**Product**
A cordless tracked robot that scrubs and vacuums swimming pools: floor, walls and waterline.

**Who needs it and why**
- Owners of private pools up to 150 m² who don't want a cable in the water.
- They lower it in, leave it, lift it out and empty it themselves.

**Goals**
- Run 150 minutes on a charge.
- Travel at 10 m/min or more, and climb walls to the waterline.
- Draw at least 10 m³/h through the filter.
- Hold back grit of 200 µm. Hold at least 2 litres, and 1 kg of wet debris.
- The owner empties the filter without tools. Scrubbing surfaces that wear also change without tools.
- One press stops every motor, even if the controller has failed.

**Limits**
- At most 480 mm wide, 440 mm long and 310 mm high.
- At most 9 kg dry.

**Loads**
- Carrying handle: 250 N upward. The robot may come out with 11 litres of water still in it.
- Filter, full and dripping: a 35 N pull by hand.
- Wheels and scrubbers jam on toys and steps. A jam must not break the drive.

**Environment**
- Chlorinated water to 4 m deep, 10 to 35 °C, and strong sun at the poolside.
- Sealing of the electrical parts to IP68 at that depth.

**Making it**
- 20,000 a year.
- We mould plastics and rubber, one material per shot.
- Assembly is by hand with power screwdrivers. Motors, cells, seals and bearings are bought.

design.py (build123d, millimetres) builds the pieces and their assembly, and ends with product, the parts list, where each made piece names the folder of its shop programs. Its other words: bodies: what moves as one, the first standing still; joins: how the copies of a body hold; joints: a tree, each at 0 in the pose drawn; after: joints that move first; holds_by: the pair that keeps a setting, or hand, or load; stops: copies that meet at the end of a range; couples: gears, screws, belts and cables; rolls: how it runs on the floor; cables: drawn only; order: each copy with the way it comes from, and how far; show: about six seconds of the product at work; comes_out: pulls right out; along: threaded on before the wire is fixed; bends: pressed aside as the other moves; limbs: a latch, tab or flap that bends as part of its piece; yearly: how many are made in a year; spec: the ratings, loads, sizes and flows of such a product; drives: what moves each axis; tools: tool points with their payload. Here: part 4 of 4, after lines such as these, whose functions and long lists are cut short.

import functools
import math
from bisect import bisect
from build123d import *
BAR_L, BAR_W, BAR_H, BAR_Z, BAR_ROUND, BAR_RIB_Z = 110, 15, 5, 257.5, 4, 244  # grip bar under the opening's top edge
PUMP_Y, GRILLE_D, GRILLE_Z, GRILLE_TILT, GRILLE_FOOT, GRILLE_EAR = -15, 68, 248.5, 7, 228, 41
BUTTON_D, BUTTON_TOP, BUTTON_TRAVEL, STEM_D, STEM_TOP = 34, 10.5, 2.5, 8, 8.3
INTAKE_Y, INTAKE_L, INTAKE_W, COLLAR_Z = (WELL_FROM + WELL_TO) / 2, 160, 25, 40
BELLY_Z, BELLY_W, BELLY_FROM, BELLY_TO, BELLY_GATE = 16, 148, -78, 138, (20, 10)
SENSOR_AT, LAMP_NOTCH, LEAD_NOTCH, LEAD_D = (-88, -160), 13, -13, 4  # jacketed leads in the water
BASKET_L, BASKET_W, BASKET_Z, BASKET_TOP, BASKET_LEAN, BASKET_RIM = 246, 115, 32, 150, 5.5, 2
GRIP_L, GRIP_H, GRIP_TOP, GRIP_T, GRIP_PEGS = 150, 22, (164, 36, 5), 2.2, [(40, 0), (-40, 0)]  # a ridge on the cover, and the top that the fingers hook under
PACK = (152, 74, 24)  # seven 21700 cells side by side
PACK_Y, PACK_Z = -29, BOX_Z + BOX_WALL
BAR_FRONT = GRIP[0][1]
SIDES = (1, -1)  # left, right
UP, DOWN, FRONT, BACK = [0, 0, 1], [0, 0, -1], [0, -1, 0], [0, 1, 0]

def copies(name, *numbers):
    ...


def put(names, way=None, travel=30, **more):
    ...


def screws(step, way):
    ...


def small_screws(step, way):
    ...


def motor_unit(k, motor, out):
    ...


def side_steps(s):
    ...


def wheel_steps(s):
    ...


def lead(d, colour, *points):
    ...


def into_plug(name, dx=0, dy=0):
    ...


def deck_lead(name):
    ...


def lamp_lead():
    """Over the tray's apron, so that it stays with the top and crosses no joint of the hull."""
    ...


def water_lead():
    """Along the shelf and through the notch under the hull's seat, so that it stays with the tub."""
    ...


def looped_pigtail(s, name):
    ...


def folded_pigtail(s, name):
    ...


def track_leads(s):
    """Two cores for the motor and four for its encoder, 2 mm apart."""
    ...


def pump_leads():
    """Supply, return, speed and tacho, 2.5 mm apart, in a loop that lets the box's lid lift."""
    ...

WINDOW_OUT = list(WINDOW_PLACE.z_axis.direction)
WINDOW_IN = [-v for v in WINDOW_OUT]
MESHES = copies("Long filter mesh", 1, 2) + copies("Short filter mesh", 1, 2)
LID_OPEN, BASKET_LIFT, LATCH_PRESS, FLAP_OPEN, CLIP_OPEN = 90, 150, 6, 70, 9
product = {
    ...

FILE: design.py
    # Rails: VBAT 25.2 V (29.4 full), 7 A fused, from the battery's lead at J1; VM 25.2 V, 7 A peak, from VBAT through Q1;
    # 3.3 V, 0.15 A, from the step-down U2, which is fed from VBAT through Q3 or from the charger. The button switches Q3 on and U1 holds it; off, the board draws under 5 uA.
    # Charge 29.4 V, 2 A, from the socket's lead at J2 through Q5, which U1 opens only while the pack's thermistor reads 0 to 45 C, and through D2, so that the port is dead in water.
    # Stop: the button at J6 clears the flip-flop U6, which cuts Q1 and all three drives without the help of U1.
    # Track motors (1.2 A, held to 1.8 A, their peak torque): bridges U4 and U5, their encoders on timer inputs of U1, each by six cores at J3 and J4.
    # Pump (1.8 A, 3 A peak): its own driver on VM, speed and tacho at U1, by four cores at J5.
    # Water sensor: analogue input of U1 at J7. Status lamps and infrared wall sensor, pulsed at 38 kHz: U1 at J8. Inertial sensor U3: on the main board.
    # The four leads in the water reach J2 and J6 to J8 through the plugs and sockets in the box's lid.
    "cables": [
        deck_lead("charger"), deck_lead("button"), lamp_lead(), water_lead(), *track_leads(1), *track_leads(-1), *pump_leads(),
        looped_pigtail(1, "charger"), looped_pigtail(-1, "button"), folded_pigtail(1, "lamp"), folded_pigtail(-1, "water"),
        lead(LEAD_D, "red", ((-PACK[0] / 2, -7, PACK_Z + 13), (-1, 0, 0)), ((-93, -7, PACK_Z + 13), (-1, 0, 0)), ((-113, 2, 76), (0, 0.4, 1)), ((-93, 10, 97), (1, 0, 0)), ((-63, 9, 97), (1, 0, 0)), *into_plug("battery")),
    ],
    "order": [
        *[motor_unit(k, [f"Track motor-{k + 1}", f"Track motor shaft-{k + 1}"], [s, 0, 0]) for k, s in enumerate(SIDES)],
        motor_unit(2, ["Pump motor-1", "Pump motor shaft-1"], UP),
        {"group": "box lid", "steps": [
            put("Box lid-1"), put(copies("Socket O-ring", 1, 2, 3, 4, 5), UP, 10), put(copies("Box socket", 1, 2, 3, 4) + ["Relief valve-1"], UP, 20), put(copies("Socket nut", 1, 2, 3, 4, 5), DOWN, 15),
            put("@motor 3", UP, 100), small_screws(("flange", 2), UP)]},
        {"group": "clamp", "steps": [put("Battery clamp-1"), put(copies("Battery pad", 1, 2), DOWN, 10)]},
        {"group": "drive unit", "steps": [
            put("Motor box-1"), put("Battery-1", UP, 90), put("@clamp", UP, 65), small_screws("clamp", UP), put("Main board-1", UP, 60), small_screws("board", UP),
            *[step for k, s in enumerate(SIDES) for step in (put(f"@motor {k + 1}", [s, 0, 0], 125), small_screws(("flange", k), [s, 0, 0]))],
            put("Box gasket-1", UP, 10), put("@box lid", UP, 55), screws("box lid", UP), put("Impeller-1", UP, 20), put("Shaft screw, thread lock-5", UP, 15), put("Flow guide-1", UP, 35), screws("flow guide", UP)]},
        {"group": "belly", "steps": [put("Belly plate-1"), put(copies("Drain flap", 1, 2), UP, 10), put("Deflector strip-1", DOWN, 10), put(copies("Strip washer", 1, 2, 3), DOWN, 10), small_screws("strip", DOWN)]},
        {"group": "deck", "steps": [
            put("Top deck-1"), put("Grip bar-1", DOWN, 45), put("Outlet grille-1", DOWN, 45), small_screws("grille", DOWN), put(["Power switch-1", "Power switch stem-1"], UP, 45), put("Charging socket-1", UP, 45), put(copies("Panel nut", 1, 2), DOWN, 35),
            put("Button cap-1", UP, 20), put("Cap seal-1", UP, 20), put("Port cap-1", UP, 20), put("Tether-1", in_place="opened")]},
        {"group": "lamp board", "steps": [put("Lamp board-1"), put("Emitter hood-1", WINDOW_OUT, 10)]},
        {"group": "lamp", "steps": [put("Window-1"), put("@lamp board", WINDOW_IN, 20), put("Potting-1", in_place="poured")]},
        {"group": "fascia", "steps": [put("Fascia-1"), put("@lamp", WINDOW_IN, 20)]},
        {"group": "top", "steps": [
            put("Upper shell-1"), put("Duct seal-1", UP, 40), put("Handle pocket-1", UP, 45), small_screws("pocket", DOWN), put(copies("Float", 1, 2), UP, 45), put("@fascia", FRONT, 100), screws("fascia top", DOWN),
            put("@deck", UP, 55), screws("deck", DOWN), put(copies("Grommet", 1, 2, 3), DOWN, 15)]},
        {"group": "cover", "steps": [put("Basket cover-1"), put("Basket grip-1", UP, 10)]},
        {"group": "basket", "steps": [
            put("Filter basket-1"), *[put(mesh, path=[[-8 * x, -8 * y, 0], [0, 0, 125]]) for mesh, (x, y) in zip(MESHES, ((0, 1), (0, -1), (-1, 0), (1, 0)))], put("Intake flap-1", UP, 90), put("@cover", UP, 25)]},
        put("Chassis tub-1"), put("Throat seal-1", UP, 15), put("@drive unit", UP, 170), screws("box", DOWN), put("@belly", DOWN, 20), screws("belly", DOWN),
        put("Brush bracket-1", DOWN, 30), screws("bracket", DOWN), put("Water sensor-1", UP, 25), small_screws("sensor", UP), put(copies("Nose float", 1, 2), UP, 45),
        *side_steps(1), *side_steps(-1), put("@top", UP, 110), small_screws("tabs", FRONT),
        put(copies("Lead plug", 1, 2, 3, 4), path=[[0, 0, 20], [0, 70, 0], [0, 0, 100]]), *wheel_steps(1), *wheel_steps(-1),
        put("@basket", UP, 210), put("Filter lid-1", UP, 60), put("Hinge pin-1", [1, 0, 0], 45), put("Hinge pin-2", [-1, 0, 0], 45),
    ],
    "show": [
        {"move": {"button": BUTTON_TRAVEL}, "seconds": 0.3}, {"move": {"button": 0}, "seconds": 0.2}, {"light": True, "seconds": 0.1}, {"move": {"impeller": 360, "intake flap": FLAP_OPEN}, "seconds": 0.3},
        {"move": {"left front wheel": 230, "right front wheel": 230, "impeller": 2880}, "seconds": 2.2, "steady": True},
        {"move": {"latch": LATCH_PRESS, "intake flap": 0}, "seconds": 0.2}, {"move": {"lid": LID_OPEN}, "seconds": 1}, {"move": {"basket": BASKET_LIFT}, "seconds": 1}, {"move": {"basket": 0}, "seconds": 0.6}, {"move": {"lid": 0}, "seconds": 0.6},
    ],
    # The 45 W are the mean of a 150 minute cycle on the floor, with the pump at 2500 rpm; on walls it runs at 2800 and the robot draws 60 W
    "spec": {"size": [428, 394, 274], "grams": 7800, "volts": 25.2, "watts": 45, "ip": 68, "run_hours": 2.5, "depth_m": 4, "use": "outdoor, wet, pool", "ambient": 35,
             "flows": [{"of": "water", "bar": 0.05, "in": [0, INTAKE_Y, BELLY_Z + 2], "out": [0, PUMP_Y + 25, GRILLE_FOOT + 6], "open": {"intake flap": FLAP_OPEN}}],
             "loads": [{"on": "Grip bar-1", "newtons": 250, "way": UP, "at": [0, BAR_FRONT + BAR_W / 2, BAR_Z - BAR_H]},  # heaved out of the pool with 11 litres of water in it
                       {"on": "Basket grip-1", "newtons": 35, "way": UP, "at": [0, INTAKE_Y, BASKET_TOP + GRIP_H + GRIP_T]}]},  # the basket, full of dirt and water
}
